Hand-over note after the visit to the robotics group

The group runs autonomy trials in a netted motion-capture hall and wants a small battery research quadcopter that students can fly, crash and repair. We would build 50 a year. The hall is dry, and nobody is inside during flight. Short outdoor flights may follow.

**What it carries**
- Their forward-looking stereo depth camera: 115 x 25 x 26 mm, two M4 threads 95 mm apart in its back.
- Their computer: board 80 x 46 mm, own fan, 12 V, 20 W.
- A range and flow sensor that sees the ground.
- A satellite receiver with compass, above everything else and at least 100 mm from motors and main power wiring.
- Four 15 mm reflective balls on M3 studs. The six distances between them must differ by at least 5 mm, and a battery change must not move them.
- 150 g of extra payload, at worst at the nose.

**Targets**
- Storage bay: 450 x 450 mm, 270 mm high, with propellers on.
- Mass: 1.6 kg at most without payload.
- Hover: 0.18 h (about 11 minutes) without payload, on a 14.8 V four-cell lithium polymer pack, which their chargers suit.
- Level thrust: twice the weight, payload included.
- Hard landing: 35 N up on any foot.
- Knocks: 50 N on the camera's front, 30 N on the satellite receiver or a marker.
- A bent arm is changed with its motor without soldering.
- The pilot can stop all motors by radio; on loss of signal it lands itself; one plug, pulled by hand, isolates the battery.

**Our side**
We are a small unmanned-aircraft builder with mills, lathes, a router, saws, resin and filament printers and an electronics bench. Outside firms do composites, castings, mouldings, sheet metal, powder printing, extrusions, circuit boards, harnesses and surface finishing, and the model-aircraft trade supplies catalogue parts.

**Design reasoning**

**1. What the air and the floor ask**

My mass budget is 1,250 g. Adding up the pieces gives about 1,440 g, so I size for that: 14.1 N, or 3.5 N a rotor in hover. Payload at the nose makes 15.6 N and puts the centre of mass about 20 mm ahead of the rotors' middle. With rotors 117 mm ahead of the middle, each front one then carries 15.6 x (0.5 + 20/233)/2 = 4.6 N. The structural cases are 35 N on one foot, 50 N on the camera and 30 N on the receiver or a marker.

**2. Rotor square and drive**

Motors stand on a 330 mm diagonal, 233 mm apart. With 165 mm three-blade propellers the swept square is 398 mm, and neighbouring tips pass 68 mm apart.

- Each rotor should give 12 N at 20,000 rpm and 0.15 N m.
- A 1,700 rpm/V motor gives 60/(2π x 1,700) = 0.0056 N m/A, so the peak takes 27 A. A 1,300 rpm/V winding would stop at 18,500 rpm on 14.2 V, even unloaded.
- Hover takes 0.043 N m, and about 0.056 N m at a loaded front rotor, against 0.08 rated.
- The propeller sits directly on the motor; a reducer would add mass for torque that the motor already has. Two 684 bearings carry the shaft, and thrust passes through a preload ring into the lower one.

Hover shaft power is 4 x 0.043 x 1,141 rad/s = 196 W. With losses and electronics I allow 275 W. For 0.18 h that is 49.5 Wh; using 80 % of the charge calls for 62 Wh, hence 4.2 Ah.

**3. Battery above, computer below**

The frame's underside is 68.5 mm above the floor. Computer case (42 mm) and pack (32 mm) together need 74 mm, so both cannot hang there one below the other. A pack alone underneath would take the flow sensor's place and be nearest the floor if the legs give way. So the pack lies on a deck 32 mm above the frame, the boards sit between, and the computer hangs below with the sensor under it.

The payload needs screws of its own, as the camera's only two threads already hold the camera. The camera bracket's two posts therefore run down to 40 mm above the floor, 1.2 mm below the camera, and each ends in an M3 insert; the two stand 48 mm apart. A payload up to 19 mm high hangs there no lower than the flow sensor, and out of its view.

With 35 N on all four feet the loaded aircraft slows at 140/15.6 = 9 g. The payload then pulls with 13.2 N, at worst 30 mm ahead of the posts' screws, and the camera with 8.7 N, 17 mm ahead: 13.2 x 30 + 8.7 x 17 = 544 N mm. The posts bear on the frame 4 mm behind their upper screws, so each of these takes (544/4 + 22)/2 = 79 N. Round an insert 4 mm wide and 4 mm long that is 1.6 MPa in shear, where PA12 bears over 20.

**4. Arms that miss the centre**

Arms at 45° would put their inner screws 43 mm off the centreline, outside the 68 mm deck. At 33° from the cross axis they lie at 29.5 mm, and the same screws end in the deck's standoffs.

Each arm is an 18 x 12 x 1 mm tube. Against a flat bar 18 x 5 mm it has 6.5 times the bending stiffness (about 1,230 against 188 mm⁴) with 61 % of the metal, and the motor wires run inside. At the outer root screw, 35 N x 86 mm = 3,010 N mm on about 173 mm³ gives 17 MPa, against 275 MPa yield.

**5. Two thin plates as a box**

Two 1.5 mm plates stand 12 mm apart, tied by the arm roots and four spacers. Fully tied, they are up to 60 times as stiff in bending as one 3 mm plate. I estimate that the lower plate alone would yield at 40 to 45 N on a foot. That is little margin over 35 N, so I let the two plates work as a box.

Carbon laminate is about 40 % lighter for its volume. It loses because 22 studs and nuts are pressed into these plates, which needs ductile metal. I choose 6061-T6 and cut windows.

**6. Legs that clear the motor**

A milled mount is bonded and screwed into each tube, and seats the motor 5.5 mm below the tube's top. Two 1.2 mm leg plates screw to its sides, 18 mm apart. A 14 mm rubber roller between them stands 2.5 mm below their edges and meets the floor first.

**7. Markers that stay when the pack leaves**

Balls fixed to the pack or its straps would move at every change. A printed saddle bridges the pack instead, with 1 mm of play each side, and is pegged and screwed to the deck. The pack slides out aft between its legs. The six ball distances run from 34 to 120 mm; the closest two differ by 7 mm.

**8. Compass on a mast**

The receiver stands on an 8 x 1 mm aluminium tube, over 140 mm from motors and main wiring. A 30 N knock acts 136.5 mm above the mast foot's mouth: 4,095 N mm / 34.4 mm³ = 119 MPa, against 275. The top plate braces the foot.

**9. Current paths and stopping**

- Four motors at 27 A plus electronics draw 111 A. The battery plug bears 120 A and the pack 189 A.
- The drive board has 40 A a channel, limited to 27 A; each motor's keyed plug bears 30 A.
- A fused regulator feeds the computer 12 V at up to 3 A, and cuts off on a flat pack.
- Phase wires leave each arm through a grommet and end in a plug at the top plate. The receiver's lead runs down in front of the pack into a clip under the deck. Camera and computer are joined by USB at the right side.
- The transmitter's switch ends all motor commands. On loss of signal the aircraft holds for 3 s, then lands.

**Making, at 50 a year**
- Frame plates and legs: laser-cut 6061-T6, anodised. Deck: 5052, cut and bent.
- Arms and mast: sawn and drilled tube. Motor mounts: milled. Mast foot: turned, then milled.
- Bracket, cases, holder, saddle, plugs and marker carrier: powder-printed PA12. It needs no mould and allows undercuts and closed curves; threads are inserts or tapping screws.
- Feet: cut rubber tube. Battery pad: laser-cut rubber.
- Flight controller and regulator: our own boards.
- Bought: motors, propellers, drive board, radios, sensors, pack, connectors and fasteners.

**Assembly**
1. Build each arm on the bench: mount, motor, tube, wires, plug and leg.
2. Solder all tails to the bare drive board. Nothing is soldered on the aircraft.
3. Press studs and nuts into the plates. Fit mast foot and radios below, boards and socket holder above.
4. Join the plates, then slide in and screw one arm at a time.
5. Hang camera and computer; connect the plugs.
6. Fit deck with saddle, then mast, marker carrier and pack.
7. Check motor directions and the stop, unplug the pack, then fit propellers.

**Check against the brief**
- Bay: met, 398 x 398 x 238 mm in 450 x 450 x 270.
- Mass: met by estimate, 1.44 kg against 1.6, but 190 g over my budget. To be weighed.
- Thrust with payload: met by calculation. The front rotors limit level thrust to 24 N / 0.586 = 41 N, 2.6 times the weight.
- Payload: met by calculation, on two M3 inserts under the camera bracket, with 1.6 MPa round the bracket's most loaded inserts. To be tested with 150 g in a hard landing.
- Hover: not shown. 62.2 Wh x 0.8 / 275 W = 0.18 h, with no margin on an estimated power. To be tested; if it falls short, the pack must grow.
- Camera, computer and ground view: met. The bracket's M4 holes are 95 mm apart, the case takes the 80 x 46 mm board, 12 V x 3 A gives 36 W against 24 W drawn, and the sensor is the belly's lowest part. The front propellers' tips can enter the camera's picture from about 28° above its axis; the group must tell us its field of view.
- Compass distance: met, over 140 mm against 100, and the receiver's top is the highest point. Its deviation beside the pack and the housing's steel screws is to be tested; if the screws disturb it, they must be non-magnetic.
- Markers: met, 7 mm against 5, and they stay during a pack change.
- Landing: the arm is met at 17 MPa; legs, motor mounts and plate box are to be tested.
- Knocks: the mast tube holds by calculation at 119 MPa. Mast foot, receiver housing, camera inserts, marker bosses and saddle are to be tested.
- Arm change without soldering: met, though a front arm's screws are reached only with the computer case off. Changing a motor alone does need its plug soldered again.
- Radio stop and self-landing: provided, to be tested. Isolation by one plug: met.
- 50 a year: suits these processes; not costed.
- Outdoor flights: not shown. Boards and fan lie open to rain, so I must ask the group whether they need covers; holding in wind is to be worked out.

**Weak spots**
- Hover is 10,900/60 = 182 Hz, and I estimate frame bending modes near 160 and 210 Hz. With the payload at the nose the front rotors turn at 182 x √(4.6/3.5) = 209 Hz, on the upper mode. Arms or plates must be changed to shift it, and both modes worked out again, before release. Vibration needs measuring.
- The main battery path has no fuse; only the drive board limits its current. A short in the leads or on that board could start a fire, so each aircraft needs a plug-in current limiter, which isn't in the model yet, to be used whenever a pack is first connected after a crash or repair. It must have EC5 ends and cut off at 4 A, as the electronics draw 3 A with the motors still. In flight a short stays unprotected, because a fuse that opened would drop it. This stays open until the group says which of the two risks it prefers.
- After the low-battery cut-off, flight controller and radios still drain the pack until it is unplugged. A pack drained too far can catch fire on its next charge, so the user's instructions must say to unplug it after every landing, and never to charge one that has fallen below 3 V a cell.

design.py (build123d, millimetres) builds the pieces and their assembly, and ends with product, the parts list, where each made piece names the folder of its shop programs. Its other words: bodies: what moves as one, the first standing still; joins: how the copies of a body hold; joints: a tree, each at 0 in the pose drawn; cables: drawn only; order: each copy with the way it comes from, and how far; show: about six seconds of the product at work; yearly: how many are made in a year; spec: the ratings, loads, sizes and flows of such a product; drives: what moves each axis; tools: tool points with their payload; balances: it walks, flies, swims or balances. Part 1 of 3:

FILE: design.py
"""Research quadcopter. The nose points to -y, the aircraft's left side to +x, and the feet stand on z = 0."""
import functools
import math
from bisect import bisect
from itertools import accumulate

from build123d import *


# ---------------------------------------------------------------- screws and fits
M2, M25, M3, M4, M5 = 2, 2.5, 3, 4, 5
M25_CORE, M3_CORE = 2.05, 2.5
M25_CLEAR, M3_CLEAR, M3_PRINTED, TAPPER_CLEAR, TAPPER_PILOT = 2.7, 3.2, 3.4, 2.4, 1.8
INSERT_L, CLINCH_HOLE = 4, 4.2
BREAK = 0.3  # lead-in and edge chamfers

# ---------------------------------------------------------------- layout
DIAGONAL = 330
MOTOR_XY = DIAGONAL / 2 / math.sqrt(2)
ARM_ANGLE = 33  # from the cross axis
CORNERS = {"front right": (-1, -1), "front left": (1, -1), "rear left": (1, 1), "rear right": (-1, 1)}
BLADE_ANGLES = (205, 60, 20, 200)
SHEET, THIN_SHEET = 1.5, 1.2  # frame plates; deck and legs
ARM_W, ARM_H, ARM_WALL, ARM_Z = 18, 12, 1, 76
BOTTOM_Z, TOP_Z = ARM_Z - ARM_H / 2 - SHEET, ARM_Z + ARM_H / 2
BOTTOM_FACE, TOP_FACE = BOTTOM_Z + SHEET, TOP_Z + SHEET

# ---------------------------------------------------------------- arm; u runs outward along it, from the motor's axis
ARM_ROOT, ARM_TIP = -110, -36
ROOT_BOLTS = (-104, -86)
WIRE_HOLE_U, WIRE_HOLE_D, WIRE_LIP = -68, 7, 0.8
ARM_SCREW_U = -44
LOBE_U, LOBE_W = -79, 22
PLUG_BOSS, PLUG_WEB, PLUG_NOSE, PLUG_PLAY = 9, 1.2, 1.5, 0.3  # glue fills the play

# ---------------------------------------------------------------- motor mount
SEAT_Z, SEAT_T, SEAT_W = 76.5, 3.5, 22
SEAT_FLARE, FLARE_R = (-12, 8.6), 3.2
MOUNT_TOP, BLOCK_END, EAR_L = 86, -21, 7
NOSE_FROM, NOSE_TO, NOSE_TOP = 10.2, 16.2, 81
POCKET = (11, 15, 8.5, 2.2)  # lightens the block from below: length, width, depth, corner
SPIGOT_L, SPIGOT_PLAY, SPIGOT_LEAD = 15, 0.25, 0.8  # glue fills the play
RELIEFS = [(ARM_TIP - 1.2, s * (ARM_W / 2 - 0.4)) for s in (-1, 1)]  # drilled, so that the tube reaches its shoulder
CHANNEL_W, CHANNEL_Z, CHANNEL_R = 8, 72.5, 3  # takes the phase wires
THROAT_W, THROAT_END = 6, ARM_SCREW_U + 4  # the channel is narrower in the spigot, so that the arm screws end flush with its walls
MOTOR_CIRCLE, SEAT_HOLE = 19, 11  # motor face: four M3 on a 19 mm circle

# ---------------------------------------------------------------- leg, as (u, z, corner radius)
FOOT_D, FOOT_BORE, FOOT_STROKE, SPACER_D = 14, 4.92, 2.5, 5  # the rubber stands its stroke below the plates
LEG_OUTLINE = [(-4.4, FOOT_STROKE, 5.4), (4.4, FOOT_STROKE, 5.4), (16.5, 48, 30), (16.5, 81.5, 3.5), (10, 81.5, 1.5), (10, 64.5, 2), (BLOCK_END, 64.5, 2),
               (BLOCK_END, 87, 5), (ARM_TIP, 87, 5), (ARM_TIP, 61.5, 6), (-16.5, 45, 10)]
LEG_WINDOW = [(0, 11.5, 1.5), (10.5, 47, 15), (10.5, 56, 1.5), (-13.5, 56, 1.5)]
MOUNT_SCREWS = [(-28.5, 82.5), (13.2, 76.5)]
SPACER_PLACES = [(12.2, 60), (0, FOOT_D / 2)]

# ---------------------------------------------------------------- motor, bought complete and balanced; heights from the underside of its base
BEARING_BORE, BEARING_D, BEARING_W, BEARING_INNER, BEARINGS_Z = 4, 9, 4, 5.6, (1.5, 13)  # 684
PRELOAD_CORD, PRELOAD_GAP = 1, 0.8  # an O-ring, squeezed under the lower inner ring, preloads both bearings
BASE_D, BASE_T, BASE_ARM, BASE_HUB, BASE_CORNER = 25, 5, 6, 13, 2.6
TUBE_D, TUBE_BORE, TUBE_TOP = 11, 7.8, BEARINGS_Z[1] + BEARING_W
STATOR_D, STATOR_Z, STATOR_H, SLOTS = 25, 9, 7, 12
YOKE_R, TOOTH_W, SHOE_R, SLOT_GAP, COIL_END = 7, 1.8, 11.7, 1.4, 1.8
CAN_D, CAN_BORE, CAN_Z = 31, 29, 6
POLES, MAGNET_ARC, MAGNET_Z, MAGNET_H, AIR_GAP, BOND = 14, 21, 8.5, 8, 0.25, 0.02
CAP_Z, CAP_RIM, CAP_TOP, CAP_HUB, CAP_BORE = 18.5, 21, 22.5, 12, 5.5
COMB_W, COMB_L = 1, 2  # teeth of the cap that space the magnets
SPOKES, SPOKE_W, WINDOW_R, WINDOW_CORNER = 6, 2, (7, 13), 1.2
SHAFT_END, SHAFT_TOP, SHAFT_BORE, SHOULDER_D, COLLAR_D, COLLAR_T = BEARINGS_Z[0] - PRELOAD_GAP, 36.5, 3, 5.4, 7.5, 1
THREAD_FROM, END_THREAD, WASHER_D, WASHER_T = 27.5, 6, 6.4, 0.5
PROP_D, HUB_D, HUB_H, BLADES, PROP_PITCH = 165, 13, 7, 3, 76  # propeller seat: 5 mm bore, M5 x 0.8
BLADE = [(4.5, 7, 2.4), (12, 9, 2), (22, 13, 1.7), (35, 16.5, 1.5), (50, 16, 1.2), (65, 13, 1), (76, 9, 0.8), (PROP_D / 2, 4, 0.6)]  # radius, chord, thickness

# ---------------------------------------------------------------- stack and deck
STANDOFF_L, STANDOFF_FLATS, MID_STANDOFF_Y = 32, 5, -24
WAIST_Y = 18
DECK_Z, DECK_W, DECK_L = TOP_FACE + STANDOFF_L, 68, 136
DECK_FACE = DECK_Z + THIN_SHEET
STOP_X, STOP_W, STOP_H, STOP_BEND = 13, 14, 10, 1.2  # two tabs of the deck stop the battery short of the mast
BUMPER_W, BUMPER_H, BUMPER_T, BUMPER_Z = 12, 6, 2, 6.4  # keeps the soft pack off each tab
STACK_PITCH = 30.5  # flight stack: 30.5 x 30.5, M3
PCB, BOARD_CORNER, SPACER_SHORT, SPACER_LONG = 1.6, 3, 3, 8
GROMMET_D, GROMMET_LIP, GROMMET_SET, LIMITER_D = 4.5, 2, 1.7, 3.5  # a brass sleeve takes the nut's force, and sets the lips' squeeze
DRIVE_W, DRIVE_L, DRIVE_Z = 41, 45, TOP_FACE + SPACER_SHORT
PHASE_PADS, BATTERY_PAD_X, FEED_PADS, PAD_TIN = (4, 7, 10), 8, (9, 5.5), 0.3  # battery pads aft; the regulator's plus and minus forward
PAD_Z = DRIVE_Z + PCB + PAD_TIN
FUSE_D, FUSE_L, FUSE_Y = 3, 7, -DRIVE_L / 2 - 0.5  # on the regulator's plus pad
MR30_W, MR30_H, MR30_L, MR30_PITCH, MR30_NOSE, MR30_X, MR30_Y = 11, 5, 11, 3.5, 6, 40, 33  # MR30 plug and socket; x and y of the joint between them
CONTROLLER_W, CONTROLLER_Z = 46, DRIVE_Z + PCB + SPACER_LONG + GROMMET_SET
BAROMETER, FOAM = (-3.2, -14), (5, 5, 3.5)  # open-cell foam keeps wash and light from it
SOCKET_L, SOCKET_H, SOCKET_OUT = 7, 3, 25  # JST SH, 1 mm pitch, with its plug
SOCKETS = {"drive": (8, 180, 5), "navigation": (6, 0, -6), "computer": (4, 90, -6),
           "receiver": (4, 270, 5), "radio": (4, 270, -5)}  # ways, the edge's angle from the nose, place along it
REGULATOR_W, REGULATOR_L, REGULATOR_Y, REGULATOR_PITCH = 40, 42, -46, (28, 34)  # over the computer
XH_PITCH, POWER_SOCKET, POWER_REACH = 2.5, (7.4, 13.5, 6), 22  # JST XH with its plug, at the regulator's left edge
FEED_SOCKET, FEED_AT = (7.4, 5.8, 9.8), (5, -12)  # upright JST XH with its plug
CAPACITOR_D, CAPACITOR_L, CAPACITOR_PITCH, CAPACITOR_WIRE = 10, 20, 5, 0.6
CAPACITOR_Y, CAPACITOR_Z = DRIVE_L / 2 + 4, PAD_Z + CAPACITOR_WIRE / 2
CLIP, CLIP_DROP = (-16, -61, DECK_Z), 3  # for the puck's lead
RADIO, RADIO_Y, RECEIVER = (24, 40, 8), 56, (20, 13, 4)
AERIAL_AT, AERIAL_HOLE, AERIAL_D, AERIAL_L = (-29.5, 37), 4, 3, 40  # the receiver's quarter wave, 31, hangs clear below the frame

# ---------------------------------------------------------------- battery
PAD_T, PAD_W, PAD_L, PAD_RIM = 2, 40, 124, 5
BATTERY_W, BATTERY_H, BATTERY_L, BATTERY_Y, CELLS = 43, 32, 162, 9, 4
BATTERY_Z = DECK_FACE + PAD_T
BATTERY_TOP, BATTERY_NOSE, BATTERY_END = BATTERY_Z + BATTERY_H, BATTERY_Y - BATTERY_L / 2, BATTERY_Y + BATTERY_L / 2
STRAP_W, STRAP_T, STRAP_SLOT, STRAPS_Y, BUCKLES_Z = 20, 1.5, 3.2, (-30, 21), (141, 131)
EC5_W, EC5_H, EC5_L, EC5_PITCH, EC5_GRIP, EC5_Y, EC5_Z = 20, 10, 19, 9, 4, 55, 105  # EC5 plug and socket
HOLDER_L, HOLDER_Y, HOLDER_PITCH, HOLDER_WALL, HOLDER_EAR, HOLDER_BARB = 12, EC5_Y + EC5_L / 2, 35, 1.6, 3, 0.6

# ---------------------------------------------------------------- camera and computer
CAMERA_W, CAMERA_H, CAMERA_D, CAMERA_R, CAMERA_RIM = 115, 25, 26, 10.5, 2.2
CAMERA_BACK, CAMERA_Z = -82, 53.7
USB_C = (8.4, 2.6)  # mouth of a USB-C socket
CAMERA_PITCH = 95  # camera back: two M4 at 95 mm
LENSES_X, LENS_D, PROJECTOR_X, PROJECTOR = (-48, -33, 48), 9, -12.5, (27, 17)
BRACKET_W, BRACKET_T, BRACKET_D, BRACKET_LOW, BRACKET_PITCH = 106, 4, 8, 47, 48
PAYLOAD_Z = 40  # the bracket's posts end here, below the camera, and take the payload's two M3 screws from beneath
CASE_W, CASE_L, CASE_Y, CASE_Z, CASE_WALL, CASE_R, CASE_EDGE = 88, 54, -46, 26.5, 1.2, 6, 3
CASE_H = BOTTOM_Z - CASE_Z
CASE_EARS = [(s * x, y) for s in (-1, 1) for x, y in ((47, 0), (40, 30))]
COMPUTER_W, COMPUTER_L, COMPUTER_Z, COMPUTER_PITCH = 80, 46, 8, (72, 38)
PORT_Z = 4.5  # middle of the computer's sockets above its board
SENSOR_W, SENSOR_L, SENSOR_H, SENSOR_PITCH = 38, 18, 6, 32

# ---------------------------------------------------------------- mast and puck
MAST_Y, MAST_D, MAST_WALL, MAST_Z, MAST_TOP = -78, 8, 1, 74, 215
FLANGE_D, FLANGE_T, FLANGE_PITCH, POST_D, POST_H = 28, 2.5, 15, 14, 22
POST_BORE = 8.2  # takes the stock tube as it comes, anodised
POST_SCREW_Z, POST_FLAT = 79, 6.4  # the cross screw holds the mast by its end, where it is hardly bent
SET_SCREW_Z, SET_SCREW_L = 86.5, 4  # takes up the play at the post's mouth
HEAD_SCREW_Z, HEAD_BOSS = 205, 8.6
PUCK_D, PUCK_Z, PUCK_RISE, PUCK_WALL, NECK_D, NECK_Z = 58, 228.5, 9.5, 1.5, 10.4, 197
PUCK_SCREW_R, MODULE_D, PATCH, PUCK_LEAD_X = 18, 44, 25, 19
LEAD_D = 3.5  # of the puck and the camera

# ---------------------------------------------------------------- marker carrier; its x runs aft
POD_Y, POD_Z, POD_WALL = 50, 152, 1.1
POD_ROWS = [(-85, 7, 13, 23), (-72, 11, 13.5, 26.5), (-58, 20, 14, 31), (-33, 39, 9.5, 33), (-17, 51, 6.5, 32.5),
            (0, 62, 5.5, 31), (10, 59, 5.5, 29), (28, 42, 5, 24), (46, 24, 4.5, 17), (60, 12, 4.5, 14)]  # x, half width, underside, top
POD_ENDS = dict(start=(6, "dome"), end=(8, "dome"))
POD_ROOM, POD_TAPER = (-77, 56), POD_ROWS[-2][0]  # nose and tail are solid beyond the room, which draws in earlier where the tail tapers steeply
POD_SEAM = [(-95, 19.5), (-77, 20.5), (-67, 23), (-57, 28.5), (-32, 26), (-24, 16.5), (-16, 13.5), (-6, 20), (11, 20), (26, 13.8), (46, 10.2), (70, 8.4)]
POD_WINDOW = [(-73, 16.5, 0.5), (-54, 16.5, 1), (-54, 25.5, 1)]
POD_POSTS = [(x, s * y) for x, y in ((-43.5, 13), (6, 15)) for s in (-1, 1)]
POD_VENTS, POD_VENT, POD_VENT_ANGLE = [(-48, 27, 22.5), (-43, 31, 22), (-38, 35, 21.5)], (4, 1.6), 38  # on each flank: places, height and width, slant in plan
PILLAR_D, PILLAR_H, PILLAR_PILOT, PILLAR_JOINT, POST_SEAT = 9, 10.5, 2.3, 15, 17.5
POST_PEG, PEG_FIT, PEG_ROOM, PEG_DEPTH = 6.4, 6.8, 7.4, 1.2  # the lid's pegs: one close seat and one slot locate it, the other two seats are wide
ARCHES_Y, ARCH_L, ARCH_T, ARCH_Z, ARCH_PLAY = (-13.5, 37.5), 7, 3.5, 1.5, 1  # the saddle bridges the battery, each arch behind a strap
ARCH_FOOT, KEY_D, KEY_AFT, RAIL_W, RAIL_T = 5.5, 2.4, 5.5, 5, 3  # pegs on the rear feet key it to the deck one way
KEY_HOLE, KEY_SLOT, SADDLE_CLEAR = 2.7, 4, 2.8  # in the deck: one peg's hole is round, the other's a slot across, and the screws have coarse clearance
BALL_D, BALL_FLAT, STUD_L = 15, 7, 7  # marker studs: M3
RING_D, RING_UNDER, RING_H = 11, 4, 9  # a ring ties each marker's boss to the wall all round its recess
MARKERS = [((-72, 0, 35), (0, 0, 1)), ((-25, -58, 24), (-0.45, -0.8, 0.35)), ((7, -69, 18), (0.1, -0.95, 0.3)), ((47, 10, 25), (0, 0, 1))]  # centre, stud


def on_arm(corner, u, v=0):
    """x and y of the point u along an arm and v across it, toward the aircraft's waist."""
    a = math.radians(ARM_ANGLE)
    return corner[0] * (MOTOR_XY + u * math.cos(a) + v * math.sin(a)), corner[1] * (MOTOR_XY + u * math.sin(a) - v * math.cos(a))


def grid(dx, dy, x=0, y=0):
    return [(x + i * dx / 2, y + j * dy / 2) for j in (-1, 1) for i in (-1, 1)]


ROOT_HOLES = [[on_arm(c, u) for c in CORNERS.values()] for u in ROOT_BOLTS]
STANDOFFS = ROOT_HOLES[0] + [(x, MID_STANDOFF_Y) for x, y in ROOT_HOLES[0][:2]]
WAIST_HOLES = STANDOFFS[4:] + [(x, WAIST_Y) for x, y in STANDOFFS[4:]]  # spacers tie the two plates into a box
MOTOR_HOLES = grid(*[MOTOR_CIRCLE / math.sqrt(2)] * 2)
STACK_HOLES, REGULATOR_HOLES = grid(STACK_PITCH, STACK_PITCH), grid(*REGULATOR_PITCH, y=REGULATOR_Y)
FLANGE_HOLES = grid(FLANGE_PITCH, FLANGE_PITCH, y=MAST_Y)
BRACKET_HOLES = [(s * BRACKET_PITCH / 2, CAMERA_BACK + BRACKET_D / 2) for s in (-1, 1)]
CASE_HOLES = [(x, CASE_Y + y) for x, y in CASE_EARS]
HOLDER_HOLES = [(s * HOLDER_PITCH / 2, HOLDER_Y) for s in (-1, 1)]
SADDLE_HOLES = [(s * (BATTERY_W / 2 + ARCH_PLAY + ARCH_FOOT / 2), y) for y in ARCHES_Y for s in (-1, 1)]
KEY_HOLES = [(x, y + KEY_AFT) for x, y in SADDLE_HOLES[2:]]
FRONT_LOBE = [(*on_arm((1, -1), LOBE_U, s * LOBE_W / 2), 4) for s in (-1, 1)]
REAR_LOBE = [(x, -y, r) for x, y, r in FRONT_LOBE[::-1]]
BOTTOM_HALF = [(30, -100, 5), (33, -86, 4), *FRONT_LOBE, (52, -58, 6), (52, -40, 10), (45, -11, 5), (35, -5, 6), (35, 49, 12), *REAR_LOBE, (24, 70, 10)]
MR30_EAR = [(35, MR30_L - MR30_Y + 1, 2), (MR30_X + MR30_W / 2, MR30_L - MR30_Y + 1, 2), (MR30_X + MR30_W / 2, -MR30_Y, 2), (35, -MR30_Y, 2)][::-1]
TOP_HALF = [(12, MAST_Y - 13, 9), (16, -69, 4), (24, -69, 6), *FRONT_LOBE, (35, -49, 12), *MR30_EAR, *[(x, -y, r) for x, y, r in MR30_EAR[::-1]],
            (35, 49, 12), *REAR_LOBE, (26, 71, 10)]
BOTTOM_WINDOWS = [(0, CASE_Y, 34, 34), (-34, -38, 14, 16), (34, -38, 14, 16), (0, -3, 38, 30), (0, 38, 42, 28), (-20, -91, 13, 10), (20, -91, 13, 10)]  # x, y, width, length: fan intake and lightening
BRACE_D = POST_D + 0.2  # the top plate braces the mast's post; the foot is set to it within its holes
TOP_WINDOWS = [(0, REGULATOR_Y, 42, 23), (0, -21, 18, 14), (0, 0, 40, 20), (-13, 37, 17, 30), (13, 37, 17, 30), (0, 16, 18, 6)]
DECK_WINDOWS = [(0, -41, 30, 30), (0, -2, 30, 36), (0, 39.5, 30, 35)]


# ================================================================ sketches and lofts
def outline(corners, plane=Plane.XY):
    """A face through corners (x, y) or (x, y, radius)."""
    with BuildSketch(plane) as s:
        Polygon(*[c[:2] for c in corners], align=None)
        for x, y, r in (c for c in corners if len(c) == 3):
            fillet(s.vertices().sort_by_distance((x, y, 0))[0], r)
    return s.sketch


def both_sides(half):
    return half + [(-x, *rest) for x, *rest in half[::-1]]


def section(x, half, z0, z1, mid, powers=(2.6, 5)):
    """The carrier's outline across X at x: a full oval, rounder above its widest line than below."""
    edges = []
    for high, power in zip((z1 - mid, z0 - mid), powers):
        turns = [k * math.pi / 400 for k in range(401)]
        rise = [abs(math.sin(t)) ** (2 / power) if 0 < k < 400 else 0 for k, t in enumerate(turns)]
        fine = [Vector(x, half * math.copysign(abs(math.cos(t)) ** (2 / power), math.cos(t)), mid + high * r) for t, r in zip(turns, rise)]
        run = [0, *accumulate((b - a).length for a, b in zip(fine, fine[1:]))]
        spots = [(bisect(run, s := run[-1] * k / 20) - 1, s) for k in range(1, 20)]
        points = [fine[0], *(fine[i] + (fine[i + 1] - fine[i]) * ((s - run[i]) / (run[i + 1] - run[i])) for i, s in spots), fine[-1]]
        ways = [Vector(0, 0, way * high).normalized() * (run[-1] / 20) for way in (1, -1)]
        edges.append(Edge.make_spline(points, ways, parameters=list(range(21)), scale=False))
    return Wire(edges)


def domed(row, depth):
    """Rows that close an end over depth."""
    x, half, z0, z1, mid = row
    return [(x + depth * (1 - math.sqrt(1 - f * f)), half * f, mid + (z0 - mid) * f, mid + (z1 - mid) * f, mid) for f in (0.15, 0.3, 0.45, 0.6, 0.75, 0.87, 0.95, 1)]


def even(rows, count=36):
    """Rows at even steps, on curves that pass through the given ones and never overshoot them."""
    steps = [math.hypot(b[0] - a[0], max(abs(v - u) for u, v in zip(a[1:], b[1:]))) for a, b in zip(rows, rows[1:])]
    rates = [[(v - u) / h for u, v in zip(a, b)] for a, b, h in zip(rows, rows[1:], steps)]
    slopes = [rates[0], *([2 * p * q / (p + q) if p * q > 0 else 0 for p, q in zip(a, b)] for a, b in zip(rates, rates[1:])), rates[-1]]
    out = []
    for i in range(count):
        s, k = i * sum(steps) / (count - 1), 0
        while k < len(steps) - 1 and s > steps[k]:
            s, k = s - steps[k], k + 1
        t, h = s / steps[k], steps[k]
        out.append([(1 + 2 * t) * (1 - t) ** 2 * a + t * (1 - t) ** 2 * h * p + t * t * (3 - 2 * t) * b + t * t * (t - 1) * h * q
                    for a, b, p, q in zip(rows[k], rows[k + 1], slopes[k], slopes[k + 1])])
    return out


@functools.cache
def pod_body(wall=0):
    """The marker carrier's outer body, or the room within a wall."""
    rows = [(x - wall * (x >= POD_TAPER), half - 1.3 * wall, z0 + wall, z1 - wall, z0 + 0.35 * (z1 - z0)) for x, half, z0, z1 in POD_ROWS]
    nose, tail = (rows[0][0] + wall, *rows[0][1:]), (rows[-1][0] - wall, *rows[-1][1:])
    rows = domed(nose, POD_ENDS["start"][0] - wall) + rows[1:-1] + domed(tail, wall - POD_ENDS["end"][0])[::-1]
    return Solid.make_loft([section(*row) for row in even(rows)])


def above_seam():
    return outline([POD_SEAM[0], *[(x, z, 4) for x, z in POD_SEAM[1:-1]], POD_SEAM[-1], (POD_SEAM[-1][0], 50), (POD_SEAM[0][0], 50)], Plane.XZ)


def marker_plane(marker, back):
    """The plane across a marker's stud, so far behind the ball's centre."""
    way = Vector(marker[1]).normalized()
    return Plane(Vector(marker[0]) - way * back, z_dir=way)


def aerofoil(radius, chord, thick):
    """A blade's section, set to the propeller's pitch; the leading edge lies toward +y."""
    angle = min(math.degrees(math.atan(PROP_PITCH / (2 * math.pi * radius))), 30)
    with BuildSketch(Plane.YZ.offset(radius).shift_origin((radius, 0, HUB_H / 2)).rotated((angle, 0, 0))) as s:
        with BuildLine():
            nose, tail = (0.45 * chord, 0), (-0.55 * chord, 0)
            Spline(nose, (0.33 * chord, 0.55 * thick), (0.05 * chord, 0.8 * thick), (-0.3 * chord, 0.5 * thick), tail)
            Spline(tail, (0, -0.2 * thick), (0.33 * chord, -0.25 * thick), nose)
        make_face()
    return s.sketch


UP = (Align.CENTER, Align.CENTER, Align.MIN)
DOWN = (Align.CENTER, Align.CENTER, Align.MAX)
CUT = Mode.SUBTRACT


# ================================================================ frame
def plate(plan, thickness, holes, windows):
    """holes: their places by diameter."""
    with BuildPart() as p:
        extrude(plan, thickness, dir=(0, 0, 1))
        with BuildSketch() as openings:
            for x, y, w, l in windows:
                with Locations((x, y)):
                    RectangleRounded(w, l, min(4, l / 2 - 1))
            for diameter, places in holes.items():
                with Locations(*places):
                    Circle(diameter / 2)
        extrude(openings.sketch, thickness, mode=CUT)
    return p.part


def make_bottom_plate():
    holes = {M3_CLEAR: ROOT_HOLES[0] + ROOT_HOLES[1] + BRACKET_HOLES + CASE_HOLES, M3: WAIST_HOLES + FLANGE_HOLES, AERIAL_HOLE: [AERIAL_AT]}
    return plate(outline(both_sides(BOTTOM_HALF)), SHEET, holes, BOTTOM_WINDOWS)


def make_top_plate():
    holes = {M3_CLEAR: ROOT_HOLES[0] + WAIST_HOLES, M3: STACK_HOLES + REGULATOR_HOLES + HOLDER_HOLES, CLINCH_HOLE: ROOT_HOLES[1], BRACE_D: [(0, MAST_Y)]}
    return plate(outline(both_sides(TOP_HALF)), SHEET, holes, TOP_WINDOWS)


def deck_flat(tab_end, *corner):
    """The deck's flat part, with its two tabs running forward to y = tab_end."""
    inner, outer, front = STOP_X - STOP_W / 2, STOP_X + STOP_W / 2, -DECK_L / 2
    half = [(inner, front, 1), (inner, tab_end, *corner), (outer, tab_end, *corner), (outer, front, 1), (DECK_W / 2, front, 5), (DECK_W / 2, -front, 5)]
    with BuildPart() as p:
        add(plate(outline(both_sides(half)), THIN_SHEET, {M3_CLEAR: STANDOFFS, SADDLE_CLEAR: SADDLE_HOLES, KEY_HOLE: KEY_HOLES[:1]}, DECK_WINDOWS))
        with BuildSketch():
            with Locations(*[(s * (BATTERY_W + STRAP_SLOT) / 2, y) for s in (-1, 1) for y in STRAPS_Y]):
                SlotOverall(STRAP_W + STRAP_SLOT, STRAP_SLOT, rotation=90)
            with Locations(KEY_HOLES[1]):
                SlotOverall(KEY_SLOT, KEY_HOLE)
        extrude(amount=THIN_SHEET, mode=CUT)
    return p.part


STOP_Y = BATTERY_NOSE - BUMPER_T
STOP_ROOT, STOP_CORNER = STOP_Y + STOP_BEND, 2


def make_deck():
    rise = STOP_BEND + THIN_SHEET
    with BuildPart() as p:
        add(deck_flat(STOP_ROOT))
        for x in (-STOP_X, STOP_X):
            left, right = x - STOP_W / 2, x + STOP_W / 2
            root = outline([(left, 0), (right, 0), (right, THIN_SHEET), (left, THIN_SHEET)], Plane.XZ.offset(-STOP_ROOT))
            revolve(root, Axis((0, STOP_ROOT, rise), (-1, 0, 0)), 90)
            tab = outline([(left, rise), (right, rise), (right, STOP_H, STOP_CORNER), (left, STOP_H, STOP_CORNER)], Plane.XZ.offset(-STOP_Y))
            extrude(tab, THIN_SHEET, dir=(0, -1, 0))
    return p.part


def make_arm():
    with BuildPart() as p:
        with BuildSketch(Plane.YZ.offset(ARM_ROOT)):
            RectangleRounded(ARM_W, ARM_H, ARM_WALL)
            Rectangle(ARM_W - 2 * ARM_WALL, ARM_H - 2 * ARM_WALL, mode=CUT)
        extrude(amount=ARM_TIP - ARM_ROOT)
        with Locations(*[(u, 0) for u in ROOT_BOLTS]):
            Hole(M3_CLEAR / 2)
        with Locations((WIRE_HOLE_U, 0)):
            Cylinder(WIRE_HOLE_D / 2, ARM_H, align=UP, mode=CUT)
        with Locations(Location((ARM_SCREW_U, 0, 0), (90, 0, 0))):
            Hole(M3_CLEAR / 2)
    return p.part


def make_root_plug():
    """Keeps the root screws from crushing the tube; its nose stops it at the tube's end, and leads the arm in between the plates"""
    wide, high = ARM_W - 2 * ARM_WALL - PLUG_PLAY, ARM_H - 2 * ARM_WALL - PLUG_PLAY
    with BuildPart() as p:
        with BuildSketch():
            with Locations(*[(u, 0) for u in ROOT_BOLTS]):
                Circle(PLUG_BOSS / 2)
                Rectangle(PLUG_WEB, wide)
            with Locations((ARM_ROOT, 0)):
                Rectangle(ROOT_BOLTS[1] - ARM_ROOT, PLUG_WEB, align=(Align.MIN, Align.CENTER))
        extrude(amount=high / 2, both=True)
        with BuildSketch(Plane.YZ.offset(ARM_ROOT)):
            Rectangle(PLUG_BOSS, ARM_H - PLUG_PLAY)
        extrude(amount=-PLUG_NOSE, taper=30)
        with Locations(*[(u, 0) for u in ROOT_BOLTS]):
            Hole(M3_PRINTED / 2)
    return p.part


SPIGOT_W, SPIGOT_H = ARM_W - 2 * ARM_WALL - SPIGOT_PLAY, ARM_H - 2 * ARM_WALL - SPIGOT_PLAY
SPIGOT_END, SPIGOT_LOW, SPIGOT_HIGH = ARM_TIP - SPIGOT_L, ARM_Z - SPIGOT_H / 2, ARM_Z + SPIGOT_H / 2
EAR_FROM, EAR_TO = MOUNT_SCREWS[0][0] - EAR_L / 2, MOUNT_SCREWS[0][0] + EAR_L / 2


def mount_plan():
    flare, side, spigot, relief = (SEAT_W - ARM_W) / 2, ARM_W / 2, SPIGOT_W / 2, RELIEFS[0][0]
    half = [(SPIGOT_END, spigot - SPIGOT_LEAD), (SPIGOT_END + SPIGOT_LEAD, spigot), (relief - 0.7, spigot), (relief + 1.4, side), (SEAT_FLARE[0], side, FLARE_R),
            (SEAT_FLARE[0] + flare, side + flare, 2), (SEAT_FLARE[1] - flare, side + flare, 2), (SEAT_FLARE[1], side, FLARE_R), (NOSE_TO, side, 1)]
    return outline([(u, -v, *r) for u, v, *r in half] + half[::-1])


def mount_pocket():
    with BuildSketch(Plane.XY.offset(SPIGOT_LOW - SEAT_Z)) as s:
        with Locations(((ARM_TIP + BLOCK_END) / 2, 0)):
            RectangleRounded(POCKET[0], POCKET[1], POCKET[3])
    return s.sketch


def make_motor_mount():
    """Its origin lies on the motor's seat."""
    low, high, sole = SPIGOT_LOW, SPIGOT_HIGH, SEAT_Z - SEAT_T
    side = [(SPIGOT_END, low + BREAK), (SPIGOT_END + BREAK, low), (BLOCK_END, low), (BLOCK_END, sole), (NOSE_TO, sole), (NOSE_TO, NOSE_TOP), (NOSE_FROM, NOSE_TOP),
            (NOSE_FROM, SEAT_Z), (BLOCK_END, SEAT_Z), (BLOCK_END, high), (EAR_TO, high), (EAR_TO, MOUNT_TOP), (EAR_FROM, MOUNT_TOP), (EAR_FROM, high),
            (SPIGOT_END + BREAK, high), (SPIGOT_END, high - BREAK)]
    with BuildPart() as p:
        extrude(mount_plan(), MOUNT_TOP - SEAT_Z, both=True)
        extrude(outline([(u, z - SEAT_Z) for u, z in side], Plane.XZ), SEAT_W, both=True, mode=Mode.INTERSECT)
        for start, end, width, floor, corner in ((THROAT_END, BLOCK_END, CHANNEL_W, SEAT_Z, (CHANNEL_R,)), (SPIGOT_END, EAR_FROM, THROAT_W, CHANNEL_Z, ())):
            channel = [(start, -width / 2, *corner), (end, -width / 2), (end, width / 2), (start, width / 2, *corner)]
            extrude(outline(channel, Plane.XY.offset(floor - SEAT_Z)), MOUNT_TOP - floor, dir=(0, 0, 1), mode=CUT)
        with Locations(*MOTOR_HOLES, *RELIEFS):
            Hole(M3_CLEAR / 2)
        Hole(SEAT_HOLE / 2)
        extrude(mount_pocket(), POCKET[2], mode=CUT)
        with Locations(*[Location((u, 0, z - SEAT_Z), (90, 0, 0)) for u, z in [(ARM_SCREW_U, ARM_Z), *MOUNT_SCREWS]]):
            Hole(M3 / 2)
    return p.part


def make_leg_plate():
    with BuildPart() as p:
        extrude(outline(LEG_OUTLINE), THIN_SHEET, dir=(0, 0, 1))
        extrude(outline(LEG_WINDOW), THIN_SHEET, dir=(0, 0, 1), mode=CUT)
        with Locations(*MOUNT_SCREWS, *SPACER_PLACES):
            Hole(M3_CLEAR / 2)
    return p.part


def hexagon_spacer(flats, length):
    """Tapped M3 through."""
    with BuildPart() as p:
        with BuildSketch():
            RegularPolygon(flats / 2, 6, major_radius=False, rotation=30)
            Circle(M3 / 2, mode=CUT)
        extrude(amount=length)
    return p.part


def sleeve(outside, bore, length):
    with BuildPart() as p:
        Cylinder(outside / 2, length, align=UP)
        Hole(bore / 2)
    return p.part


def make_foot():
    return sleeve(FOOT_D, FOOT_BORE, ARM_W)


# ================================================================ motor
def base_cross():
    with BuildSketch() as s:
        SlotOverall(BASE_D, BASE_ARM, rotation=45)
        SlotOverall(BASE_D, BASE_ARM, rotation=-45)
        Circle(BASE_HUB / 2 + 0.5)
        fillet([v for v in s.vertices() if math.hypot(v.X, v.Y) < BASE_HUB / 2 + 1], BASE_CORNER)
    return s.sketch


def make_motor_base():
    seat, low, high = BEARING_D / 2, BEARINGS_Z[0] + BEARING_W, BEARINGS_Z[1]
    profile = [(seat + BREAK, 0), (BASE_D, 0), (BASE_D, BASE_T), (BASE_HUB / 2, BASE_T), (BASE_HUB / 2, STATOR_Z), (TUBE_D / 2, STATOR_Z),
               (TUBE_D / 2, TUBE_TOP - BREAK), (TUBE_D / 2 - BREAK, TUBE_TOP), (seat + BREAK, TUBE_TOP), (seat, TUBE_TOP - BREAK), (seat, high),
               (TUBE_BORE / 2, high), (TUBE_BORE / 2, low), (seat, low), (seat, BREAK)]
    with BuildPart() as p:
        revolve(outline(profile, Plane.XZ), Axis.Z)
        extrude(base_cross(), TUBE_TOP, dir=(0, 0, 1), mode=Mode.INTERSECT)
        with Locations(*MOTOR_HOLES):
            Hole(M3 / 2)
    return p.part


def make_stator_core():
    with BuildPart() as p:
        with BuildSketch(Plane.XY.offset(STATOR_Z)):
            Circle(STATOR_D / 2)
            Circle(SHOE_R, mode=CUT)
            with PolarLocations(STATOR_D / 2, SLOTS, 180 / SLOTS):
                Rectangle(3, SLOT_GAP, mode=CUT)
            with PolarLocations((YOKE_R + SHOE_R) / 2, SLOTS):
                Rectangle(SHOE_R - YOKE_R + 0.6, TOOTH_W)
            Circle(YOKE_R)
            Circle(TUBE_D / 2, mode=CUT)
        extrude(amount=STATOR_H)
    return p.part


def make_winding():
    inner, outer = YOKE_R + 0.3, SHOE_R - 0.5
    with BuildPart() as coil:
        with BuildSketch(Plane.YZ.offset(inner)):
            RectangleRounded(3.4, STATOR_H + 2 * COIL_END - 1, 1.2)
        with BuildSketch(Plane.YZ.offset(outer)):
            RectangleRounded(5.2, STATOR_H + 2 * COIL_END, 2)
        loft()
        Box(STATOR_D, TOOTH_W, STATOR_H, mode=CUT)
    with BuildPart() as p:
        with Locations((0, 0, STATOR_Z + STATOR_H / 2)):
            with PolarLocations(0, SLOTS):
                add(coil.part)
        with Locations((0, 0, STATOR_Z - 1)):
            add(sleeve(2 * inner + 2.4, 2 * inner + 1, 0.6))  # the links between the coils
    return p.part


def make_flux_ring():
    with BuildPart() as p:
        with Locations((0, 0, CAN_Z)):
            Cylinder(CAN_D / 2, CAP_Z - CAN_Z, align=UP)
        Hole(CAN_BORE / 2)
        chamfer(p.edges().filter_by(GeomType.CIRCLE), BREAK - 0.1)
    return p.part


def make_magnet():
    inner, outer = STATOR_D / 2 + AIR_GAP, CAN_BORE / 2 - BOND
    with BuildPart() as p:
        revolve(outline([(inner, MAGNET_Z), (outer, MAGNET_Z), (outer, MAGNET_Z + MAGNET_H), (inner, MAGNET_Z + MAGNET_H)], Plane.XZ), Axis.Z, MAGNET_ARC)
    return p.part


def cap_window():
    with BuildSketch() as s:
        Circle(WINDOW_R[1])
        Circle(WINDOW_R[0], mode=CUT)
        with PolarLocations(CAN_D / 4, SPOKES, 180 / SPOKES):
            Rectangle(CAN_D / 2, SPOKE_W, mode=CUT)
        fillet(s.vertices(), WINDOW_CORNER)
    return s.sketch


CAP_OUTSIDE = [(CAP_HUB / 2, CAP_TOP), (CAP_HUB / 2 + 0.5, CAP_TOP - 0.5), (CAN_D / 2 - 1, CAP_RIM), (CAN_D / 2, CAP_RIM - 1), (CAN_D / 2, CAP_Z)]


def make_bell_cap():
    """Its spigot sets the magnets' height, and its comb their pitch."""
    bore, spigot, low = CAP_BORE / 2, CAN_BORE / 2 - BOND, MAGNET_Z + MAGNET_H
    profile = [(bore, CAP_TOP), *CAP_OUTSIDE, (spigot, CAP_Z), (spigot, low), (spigot - 1, low), (spigot - 1, CAP_Z), (bore, CAP_Z)]
    with BuildPart() as p:
        revolve(outline(profile, Plane.XZ), Axis.Z)
        extrude(cap_window(), CAP_TOP, dir=(0, 0, 1), mode=CUT)
        with BuildSketch(Plane.XY.offset(low)):
            with PolarLocations(spigot - 0.5, POLES, (MAGNET_ARC + 360 / POLES) / 2):
                Rectangle(0.9, COMB_W)
        extrude(amount=-COMB_L)
    return p.part


def make_motor_shaft():
    journal, seat, hollow = BEARING_BORE / 2, CAP_BORE / 2, SHAFT_BORE / 2
    profile = [(0, SHAFT_END + END_THREAD), (M2 / 2, SHAFT_END + END_THREAD), (M2 / 2, SHAFT_END), (journal, SHAFT_END), (journal, TUBE_TOP), (SHOULDER_D / 2, TUBE_TOP),
               (SHOULDER_D / 2, CAP_Z - COLLAR_T), (COLLAR_D / 2, CAP_Z - COLLAR_T), (COLLAR_D / 2, CAP_Z), (seat, CAP_Z), (seat, CAP_TOP - BREAK),
               (M5 / 2, CAP_TOP - BREAK), (M5 / 2, SHAFT_TOP - 0.6), (M5 / 2 - 0.6, SHAFT_TOP), (hollow, SHAFT_TOP), (hollow, CAP_Z), (0, CAP_Z)]
    with BuildPart() as p:
        revolve(outline(profile, Plane.XZ), Axis.Z)
    return p.part


def make_preload_ring():
    with BuildPart() as p:
        Torus((BEARING_BORE + PRELOAD_CORD) / 2, PRELOAD_CORD / 2)
    return p.part


def make_bearing_inner():
    return sleeve(BEARING_INNER, BEARING_BORE, BEARING_W)


def make_bearing_outer():
    with BuildPart() as p:
        add(sleeve(BEARING_D, BEARING_INNER + 0.2, BEARING_W))
        with Locations((0, 0, 0), (0, 0, BEARING_W - BREAK)):
            Cylinder(BEARING_D / 2 - 0.8, BREAK, align=UP, mode=CUT)
    return p.part


@functools.cache
def make_propeller_ccw():
    with BuildPart() as blade:
        loft([aerofoil(*row) for row in BLADE])
    with BuildPart() as p:
        Cylinder(HUB_D / 2, HUB_H, align=UP)
        with PolarLocations(0, BLADES):
            add(blade.part)
        Hole(M5 / 2 + 0.03)
    return p.part


def make_propeller_cw():
    with BuildPart() as p:
        add(make_propeller_ccw())
        mirror(about=Plane.XZ, mode=Mode.REPLACE)
    return p.part


# ================================================================ camera
def camera_front_plane(depth=0):
    return Plane.XZ.offset(CAMERA_D - depth)


def make_camera_shell():
    """Its origin is the middle of its back."""
    with BuildPart() as p:
        with BuildSketch(Plane.XZ):
            RectangleRounded(CAMERA_W, CAMERA_H, CAMERA_R)
        extrude(amount=CAMERA_D)
        fillet(p.faces().sort_by(Axis.Y)[0].edges(), 1)
        fillet(p.faces().sort_by(Axis.Y)[-1].edges(), 2)
        with BuildSketch(camera_front_plane()):
            RectangleRounded(CAMERA_W - 2 * CAMERA_RIM, CAMERA_H - 2 * CAMERA_RIM, CAMERA_R - CAMERA_RIM)
        extrude(amount=-2.5, mode=CUT)
        with BuildSketch(Plane.XZ):
            with GridLocations(CAMERA_PITCH, 0, 2, 1):
                Circle(M4 / 2)
        extrude(amount=6, mode=CUT)
        with BuildSketch(Plane.YZ.offset(-CAMERA_W / 2)):
            with Locations((-CAMERA_D / 2, 0)):
                SlotOverall(*USB_C)
        extrude(amount=7, mode=CUT)
    return p.part


def make_camera_front():
    with BuildPart() as p:
        with BuildSketch(camera_front_plane(0.5)):
            RectangleRounded(CAMERA_W - 2 * CAMERA_RIM, CAMERA_H - 2 * CAMERA_RIM, CAMERA_R - CAMERA_RIM)
            with Locations(*[(x, 0) for x in LENSES_X]):
                Circle(LENS_D / 2, mode=CUT)
            with Locations((PROJECTOR_X, 0)):
                SlotOverall(*PROJECTOR, mode=CUT)
        extrude(amount=-2)
    return p.part


def make_camera_lens():
    with BuildPart() as p:
        with BuildSketch(camera_front_plane(0.8)):
            Circle(LENS_D / 2)
        extrude(amount=-1.7)
        fillet(p.faces().sort_by(Axis.Y)[0].edges(), 1.2)
    return p.part


def make_camera_projector():
    with BuildPart() as p:
        with BuildSketch(camera_front_plane(0.6)):
            SlotOverall(*PROJECTOR)
        extrude(amount=-1.9)
        with BuildSketch(camera_front_plane(0.6)):
            with Locations((-6, 0), (1.5, 0)):
                Circle(2.8)
                Circle(1.6, mode=CUT)
        extrude(amount=-0.8, mode=CUT)
    return p.part


USB_L, PLUG_GRIP = 24, 0.04  # a plug is so much thicker than its sprung socket


def make_usb_plug():
    """USB-C; its origin is the socket's mouth, and its lead leaves toward -x."""
    with BuildPart() as p:
        with BuildSketch(Plane.YZ):
            SlotOverall(*[size + PLUG_GRIP for size in USB_C])
        extrude(amount=6.5)
        with BuildSketch(Plane.YZ):
            RectangleRounded(12, 9, 3)
        extrude(amount=-15)
        with Locations(Location((-15, 0, 0), (0, -90, 0))):
            Cone(3.2, 2, USB_L - 15, align=UP)
    return p.part


def make_camera_bracket():
    """Its origin is the middle of the camera's back."""
    top, low, post = BOTTOM_Z - CAMERA_Z, BRACKET_LOW - CAMERA_Z, BRACKET_PITCH / 2
    half = [(BRACKET_W / 2, low, 5), (BRACKET_W / 2, -low, 5), (post + 14, -low, 4), (post + 6, top), (post - 6, top), (post - 9, top - 4, 2)]
    with BuildPart() as p:
        extrude(outline(both_sides(half), Plane.XZ), BRACKET_T, dir=(0, 1, 0))
        with Locations(*[(x, BRACKET_D / 2, top) for x, y in BRACKET_HOLES]):
            Box(12, BRACKET_D, BOTTOM_Z - PAYLOAD_Z, align=DOWN)
            Hole(M3 / 2 + 0.5, 8)
        with Locations(*[(x, BRACKET_D / 2, PAYLOAD_Z - CAMERA_Z) for x, y in BRACKET_HOLES]):
            Cylinder(M3 / 2 + 0.5, 8, align=UP, mode=CUT)
        with Locations(*[Location((s * CAMERA_PITCH / 2, 0, 0), (90, 0, 0)) for s in (-1, 1)]):
            Hole(M4 / 2 + 0.25)
        with BuildSketch(Plane.XZ):
            with Locations((0, (top - 4 + low) / 2)):
                SlotOverall(BRACKET_PITCH - 18, 9)  # lightening
        extrude(amount=-BRACKET_T, mode=CUT)
    return p.part


# ================================================================ computer
PORTS_Z = COMPUTER_Z + PCB + PORT_Z
POWER_PORT_Y, SERIAL_PORT_Y, USB_PORT_Y = -10, 9, 8


def make_computer_case():
    """Its origin is the middle of its underside."""
    with BuildPart() as p:
        with BuildSketch():
            RectangleRounded(CASE_W, CASE_L, CASE_R)
        extrude(amount=CASE_H)
        fillet(p.faces().sort_by(Axis.Z)[0].edges(), CASE_EDGE)
        with Locations(*[(x, y, CASE_H) for x, y in CASE_EARS]):
            Cylinder(4.5, 9, align=DOWN)
        with Locations(*[(x, CASE_L / 2 - 3, CASE_H) for x, y in CASE_EARS if y]):
            Box(7, 12, 9, align=DOWN)
        with BuildSketch(Plane.XY.offset(CASE_WALL)):
            RectangleRounded(CASE_W - 2 * CASE_WALL, CASE_L - 2 * CASE_WALL, CASE_R - CASE_WALL)
        extrude(amount=CASE_H, mode=CUT)
        fillet(p.faces().filter_by(Plane.XY).sort_by(Axis.Z)[1].edges(), CASE_EDGE - CASE_WALL)  # keeps the wall even round the floor's edge
        with Locations(*[(x, y, CASE_H) for x, y in CASE_EARS]):
            Hole(M3 / 2 + 0.5, 7.5)
        with Locations(*[(x, y, COMPUTER_Z) for x, y in grid(*COMPUTER_PITCH)]):
            Cylinder(3.8, COMPUTER_Z - CASE_WALL, align=DOWN)
            Hole(M25 / 2 + 0.5, COMPUTER_Z - CASE_WALL)
        with Locations(*[(s * SENSOR_PITCH / 2, 0, 0) for s in (-1, 1)]):
            Cylinder(2.6, COMPUTER_Z - 1, align=UP)
            Cylinder(TAPPER_PILOT / 2, COMPUTER_Z - 2, align=UP, mode=CUT)
        Box(9, 6, CASE_WALL, align=UP, mode=CUT)  # passes the sensor's plug
        with BuildSketch(Plane.XZ.offset(-CASE_L / 2)):  # the cooler's outlet
            with Locations((0, 22)):
                with GridLocations(6, 0, 10, 1):
                    SlotOverall(20, 3, rotation=90)
        extrude(amount=CASE_WALL, mode=CUT)
        for side, y, w, h in ((-1, USB_PORT_Y, 13, 10), (1, POWER_PORT_Y, 12, 8), (1, SERIAL_PORT_Y, 10, 8)):
            with Locations((side * CASE_W / 2, y, PORTS_Z)):
                Box(2 * CASE_WALL + 0.2, w, h, mode=CUT)
        with Locations(*[(x, y - CASE_Y, CASE_H) for x, y in ROOT_HOLES[1][:2]]):
            Cylinder(4.5, 2.5, align=DOWN, mode=CUT)  # room for the frame's screw heads
    return p.part


def make_computer_board():
    """Carrier board with the processor module and its sockets"""
    with BuildPart() as p:
        with BuildSketch():
            RectangleRounded(COMPUTER_W, COMPUTER_L, 3)
            with Locations(*grid(*COMPUTER_PITCH)):
                Circle(M25_CLEAR / 2, mode=CUT)
        extrude(amount=PCB)
        Box(7, 4, SOCKET_H, align=DOWN)
        with Locations((0, -18, PCB)):
            Box(62, 6, 5, align=UP)
        with Locations((0, 0, PCB + 4)):
            Box(62, 42, PCB, align=UP)
            Box(24, 24, PCB + 1.4, align=UP)
        for side, y, w in ((-1, USB_PORT_Y, 10), (1, POWER_PORT_Y, 11), (1, SERIAL_PORT_Y, 9)):
            with Locations((side * (COMPUTER_W / 2 - 3), y, PCB)):
                Box(8, w, PORT_Z + 3, align=UP)
        with BuildSketch(Plane.YZ.offset(-COMPUTER_W / 2 - 1)):
            with Locations((USB_PORT_Y, PCB + PORT_Z)):
                SlotOverall(*USB_C)
        extrude(amount=7, mode=CUT)
        for y, w, h in ((POWER_PORT_Y, 9, 4.4), (SERIAL_PORT_Y, 6, 3)):
            with Locations((COMPUTER_W / 2 - 1, y, PCB + PORT_Z)):
                Box(6, w, h, mode=CUT)
    return p.part


COOLER_Z, COOLER_H, FAN_W, FAN_H = 2 * PCB + 5.4, 13.2, 40, 10
FAN_Z, GASKET_T = COMPUTER_Z + COOLER_Z + COOLER_H, 3  # the bottom plate squeezes the gasket to 2.2

def make_computer_cooler():
    with BuildPart() as p:
        Box(58, 40, 2.5, align=UP)
        with GridLocations(3, 0, 20, 1):
            Box(1, 40, COOLER_H, align=UP)
    return p.part


def make_computer_fan():
    with BuildPart() as p:
        with BuildSketch():
            RectangleRounded(FAN_W, FAN_W, 3)
            Circle(FAN_W / 2 - 1.5, mode=CUT)
            Circle(7)
            with PolarLocations(FAN_W / 4 + 2.5, 7):
                Rectangle(FAN_W / 2 - 6, 1.2, rotation=15)
        extrude(amount=FAN_H)
    return p.part


def make_fan_gasket():
    """Makes the fan draw through the bottom plate's window, and not its own warm air"""
    with BuildPart() as p:
        with BuildSketch():
            RectangleRounded(FAN_W, FAN_W, 3)
            Circle(FAN_W / 2 - 1.5, mode=CUT)
        extrude(amount=GASKET_T)
    return p.part


def lead_plug(w, h, length):
    """A latching plug; its origin is the socket's mouth, and its lead leaves toward +x."""
    with BuildPart() as p:
        Box(4, w + PLUG_GRIP, h + PLUG_GRIP, align=(Align.MAX, Align.CENTER, Align.CENTER))
        Box(length, w + 1, h + 1, align=(Align.MIN, Align.CENTER, Align.CENTER))
    return p.part


def make_flow_sensor():
    """Range finder and optical flow camera; its origin is the middle of its back."""
    with BuildPart() as p:
        with BuildSketch():
            RectangleRounded(SENSOR_W, SENSOR_L, 3)
            with GridLocations(SENSOR_PITCH, 0, 2, 1):
                Circle(TAPPER_CLEAR / 2, mode=CUT)
        extrude(amount=-1.5)
        with Locations((-6.8, 0), (6.8, 0)):
            Box(12, SENSOR_L - 2, SENSOR_H, align=DOWN)
            with Locations((0, 0, -SENSOR_H)):
                Cylinder(4, 1, align=UP, mode=CUT)
    return p.part


# ================================================================ mast and puck
def make_mast_foot():
    post, flange, bore = POST_D / 2, FLANGE_D / 2, POST_BORE / 2
    profile = [(0, 0), (flange, 0), (flange, FLANGE_T - 0.5), (flange - 0.5, FLANGE_T), (post, FLANGE_T), (post, POST_H - 1.5), (post - 1.5, POST_H),
               (bore + BREAK, POST_H), (bore, POST_H - BREAK), (bore, MAST_Z - BOTTOM_FACE), (0, MAST_Z - BOTTOM_FACE)]
    with BuildPart() as p:
        revolve(outline(profile, Plane.XZ), Axis.Z)
        with Locations(*grid(FLANGE_PITCH, FLANGE_PITCH)):
            Hole(M3_CLEAR / 2)
        with Locations(Location((0, 0, POST_SCREW_Z - BOTTOM_FACE), (90, 0, 0))):
            Hole(M25 / 2)
            Cylinder(M25_CLEAR / 2, post, align=UP, mode=CUT)
            with Locations((0, 0, POST_FLAT)):
                Cylinder(2.5, 1, align=UP, mode=CUT)
        with Locations(Location((0, 0, SET_SCREW_Z - BOTTOM_FACE), (90, 0, 0))):
            Cylinder(M3 / 2, post, align=UP, mode=CUT)
    return p.part


def make_mast():
    with BuildPart() as p:
        add(sleeve(MAST_D, MAST_D - 2 * MAST_WALL, MAST_TOP - MAST_Z))
        with Locations(Location((0, 0, POST_SCREW_Z - MAST_Z), (90, 0, 0))):
            Hole(M25_CLEAR / 2)
        with Locations(Location((0, 0, HEAD_SCREW_Z - MAST_Z), (0, 90, 0))):
            Cylinder(TAPPER_CLEAR / 2, MAST_D, align=UP, mode=CUT)
    return p.part


PUCK_SCREWS = [(0, s * PUCK_SCREW_R) for s in (-1, 1)]
MODULE_Z, PUCK_SEAT = -1.6, -4.5  # from the seam


def make_puck_base():
    """Its origin lies in the seam."""
    rim, neck, foot, stop = PUCK_D / 2, NECK_D / 2, NECK_Z - PUCK_Z, MAST_TOP - PUCK_Z
    bore, inside = MAST_D / 2 + 0.1, PUCK_D / 2 - PUCK_WALL - 0.2
    with BuildPart() as p:
        with BuildSketch(Plane.XZ):
            with BuildLine():
                Polyline((neck, -17), (neck, foot + 1), (neck - 0.5, foot), (bore + BREAK, foot), (bore, foot + BREAK), (bore, stop), (0, stop), (0, -7.6), (10, -7.4))
                ThreePointArc((10, -7.4), (20, -4.8), (inside - 1, -0.8))
                Polyline((inside - 1, -0.8), (inside - 1, 1.2), (inside - 0.4, 1.2), (inside, 0.8), (inside, 0), (rim, 0))
                Spline((rim, 0), (26, -3.4), (20, -6.6), (10, -9.3), tangents=[(-0.2, -1), (-1, -0.2)])
                ThreePointArc((10, -9.3), (6.5, -12.5), (neck, -17))
            make_face()
        revolve(axis=Axis.Z)
        with Locations(*[(x, y, MODULE_Z) for x, y in PUCK_SCREWS]):
            Cylinder(3.4, 4.5, align=DOWN)
            Hole(TAPPER_CLEAR / 2)
        with Locations(*[(x, y, PUCK_SEAT) for x, y in PUCK_SCREWS]):
            Cylinder(2.4, 6, align=DOWN, mode=CUT)
        with Locations((PUCK_LEAD_X, 0, MODULE_Z - 1.5)):  # a collar takes the lead's pull off its solder joints
            Cylinder(LEAD_D / 2 + 1.4, 5, align=DOWN)
            Hole(LEAD_D / 2 + 0.05)
        with Locations(Location((HEAD_BOSS, 0, HEAD_SCREW_Z - PUCK_Z), (0, 90, 0))):
            Cylinder(2.6, HEAD_BOSS - bore - 0.2, align=DOWN)
            Hole(TAPPER_PILOT / 2, HEAD_BOSS)
    return p.part


def dome(radius, rise):
    with BuildSketch(Plane.XZ) as s:
        Ellipse(radius, rise)
        Rectangle(radius + 1, rise + 1, align=(Align.MIN, Align.MIN), mode=Mode.INTERSECT)
    return s.sketch


def make_puck_cap():
    with BuildPart() as p:
        revolve(dome(PUCK_D / 2, PUCK_RISE), Axis.Z)
        revolve(dome(PUCK_D / 2 - PUCK_WALL, PUCK_RISE - PUCK_WALL), Axis.Z, mode=CUT)
        with Locations(*PUCK_SCREWS):
            Cylinder(2.4, 6.6, align=UP)
            Cylinder(TAPPER_PILOT / 2, 5.8, align=UP, mode=CUT)
    return p.part


def make_navigation_module():
    """Receiver and compass board with its patch antenna"""
    with BuildPart() as p:
        Cylinder(MODULE_D / 2, PCB, align=UP)
        Box(PATCH, PATCH, PCB + 4, align=UP)
        Box(16, 12, 2.4, align=DOWN)
        with Locations(*PUCK_SCREWS):
            Hole(TAPPER_CLEAR / 2)
    return p.part


# ================================================================ boards
def board(width, length, holes, hole):
    with BuildPart() as p:
        with BuildSketch():
            RectangleRounded(width, length, BOARD_CORNER)
            with Locations(*holes):
                Circle(hole / 2, mode=CUT)
        extrude(amount=PCB)
    return p.part


def make_flight_controller():
    return board(CONTROLLER_W, CONTROLLER_W, STACK_HOLES, GROMMET_D)


def make_barometer_foam():
    with BuildPart() as p:
        Box(*FOAM, align=UP)
        Box(3, 3, 1.2, align=UP, mode=CUT)
    return p.part


def make_regulator():
    return board(REGULATOR_W, REGULATOR_L, grid(*REGULATOR_PITCH), M3_CLEAR)


def make_drive_board():
    """Four bridges of six transistors, their processors and the eight-way socket"""
    with BuildPart() as p:
        add(board(DRIVE_W, DRIVE_L, STACK_HOLES, M3_CLEAR))
        with Locations((-9.5, 0, PCB), (9.5, 0, PCB)):
            with GridLocations(4.2, 3.8, 2, 6):
                Box(3.3, 3.3, 1, align=UP)
        with GridLocations(12, 12, 2, 2):
            Box(6, 6, 1.5, align=DOWN)
        with Locations(*[(i * (DRIVE_W / 2 - 2), j * y, PCB) for i in (-1, 1) for j in (-1, 1) for y in PHASE_PADS]):
            Box(4, 2.2, PAD_TIN, align=UP)
        with Locations(*[(s * BATTERY_PAD_X, DRIVE_L / 2 - 3, PCB) for s in (-1, 1)]):
            Box(5, 6, PAD_TIN, align=UP)
        with Locations(*[(x, 2 - DRIVE_L / 2, PCB) for x in FEED_PADS]):
            Box(2.2, 4, PAD_TIN, align=UP)
        with Locations((-SOCKETS["drive"][2], 3 - DRIVE_L / 2, PCB)):
            Box(10, 6, SOCKET_H, align=UP)
    return p.part


def make_capacitor():
    """Its leads are spread onto the drive board's battery pads"""
    spread = BATTERY_PAD_X - 2.1
    with BuildPart() as p:
        with BuildSketch(Plane.XZ):
            Circle(CAPACITOR_D / 2)
        extrude(amount=CAPACITOR_L)
        fillet(p.edges().filter_by(GeomType.CIRCLE), 0.8)
        for s in (-1, 1):
            run = [(s * CAPACITOR_PITCH / 2, 0), (s * CAPACITOR_PITCH / 2, 1), (s * spread, 4.5), (s * spread, 9)]
            edges = [[(x + side * CAPACITOR_WIRE / 2, y) for x, y in run] for side in (-1, 1)]
            extrude(outline(edges[0] + edges[1][::-1]), CAPACITOR_WIRE / 2, both=True)
    return p.part


def make_capacitor_bed():
    """Silicone between the capacitor and the top plate, so that its leads bear no weight"""
    with BuildPart() as p:
        with BuildSketch(Plane.XZ.offset(3)):
            with Locations((0, TOP_FACE - CAPACITOR_Z)):
                Rectangle(8, 2, align=(Align.CENTER, Align.MIN))
            Circle(CAPACITOR_D / 2 + BOND, mode=CUT)
        extrude(amount=CAPACITOR_L - 6)
    return p.part


def make_feed_fuse():
    """Its origin is the end of its body on the pad's level; its lead lies toward +y"""
    with BuildPart() as p:
        with BuildSketch(Plane.XZ):
            with Locations((0, FUSE_D / 2)):
                Circle(FUSE_D / 2)
        extrude(amount=FUSE_L)
        with Locations((0, 2, 0)):
            Box(1, 4, 1, align=UP)
    return p.part


def mr30_half(mode):
    """One half of a motor's connector, with its keyed nose or the room for it; its origin is on the joint, and its wires leave toward +y."""
    with BuildPart() as p:
        with BuildSketch(Plane.XZ):
            RectangleRounded(MR30_W, MR30_H, 1)
        extrude(amount=-MR30_L)
        with BuildSketch(Plane.XZ):
            with GridLocations(MR30_PITCH, 0, 3, 1):
                Circle(1.5)
            with Locations((0, -1)):
                Rectangle(2 * MR30_PITCH, 1.6)  # keys it
        extrude(amount=MR30_NOSE if mode == Mode.ADD else -MR30_NOSE, mode=mode)
    return p.part


def make_feed_socket():
    with BuildPart() as p:
        Box(*FEED_SOCKET[:2], 7, align=UP)
        Box(FEED_SOCKET[0] - 1, FEED_SOCKET[1] - 1.6, FEED_SOCKET[2], align=UP)
    return p.part
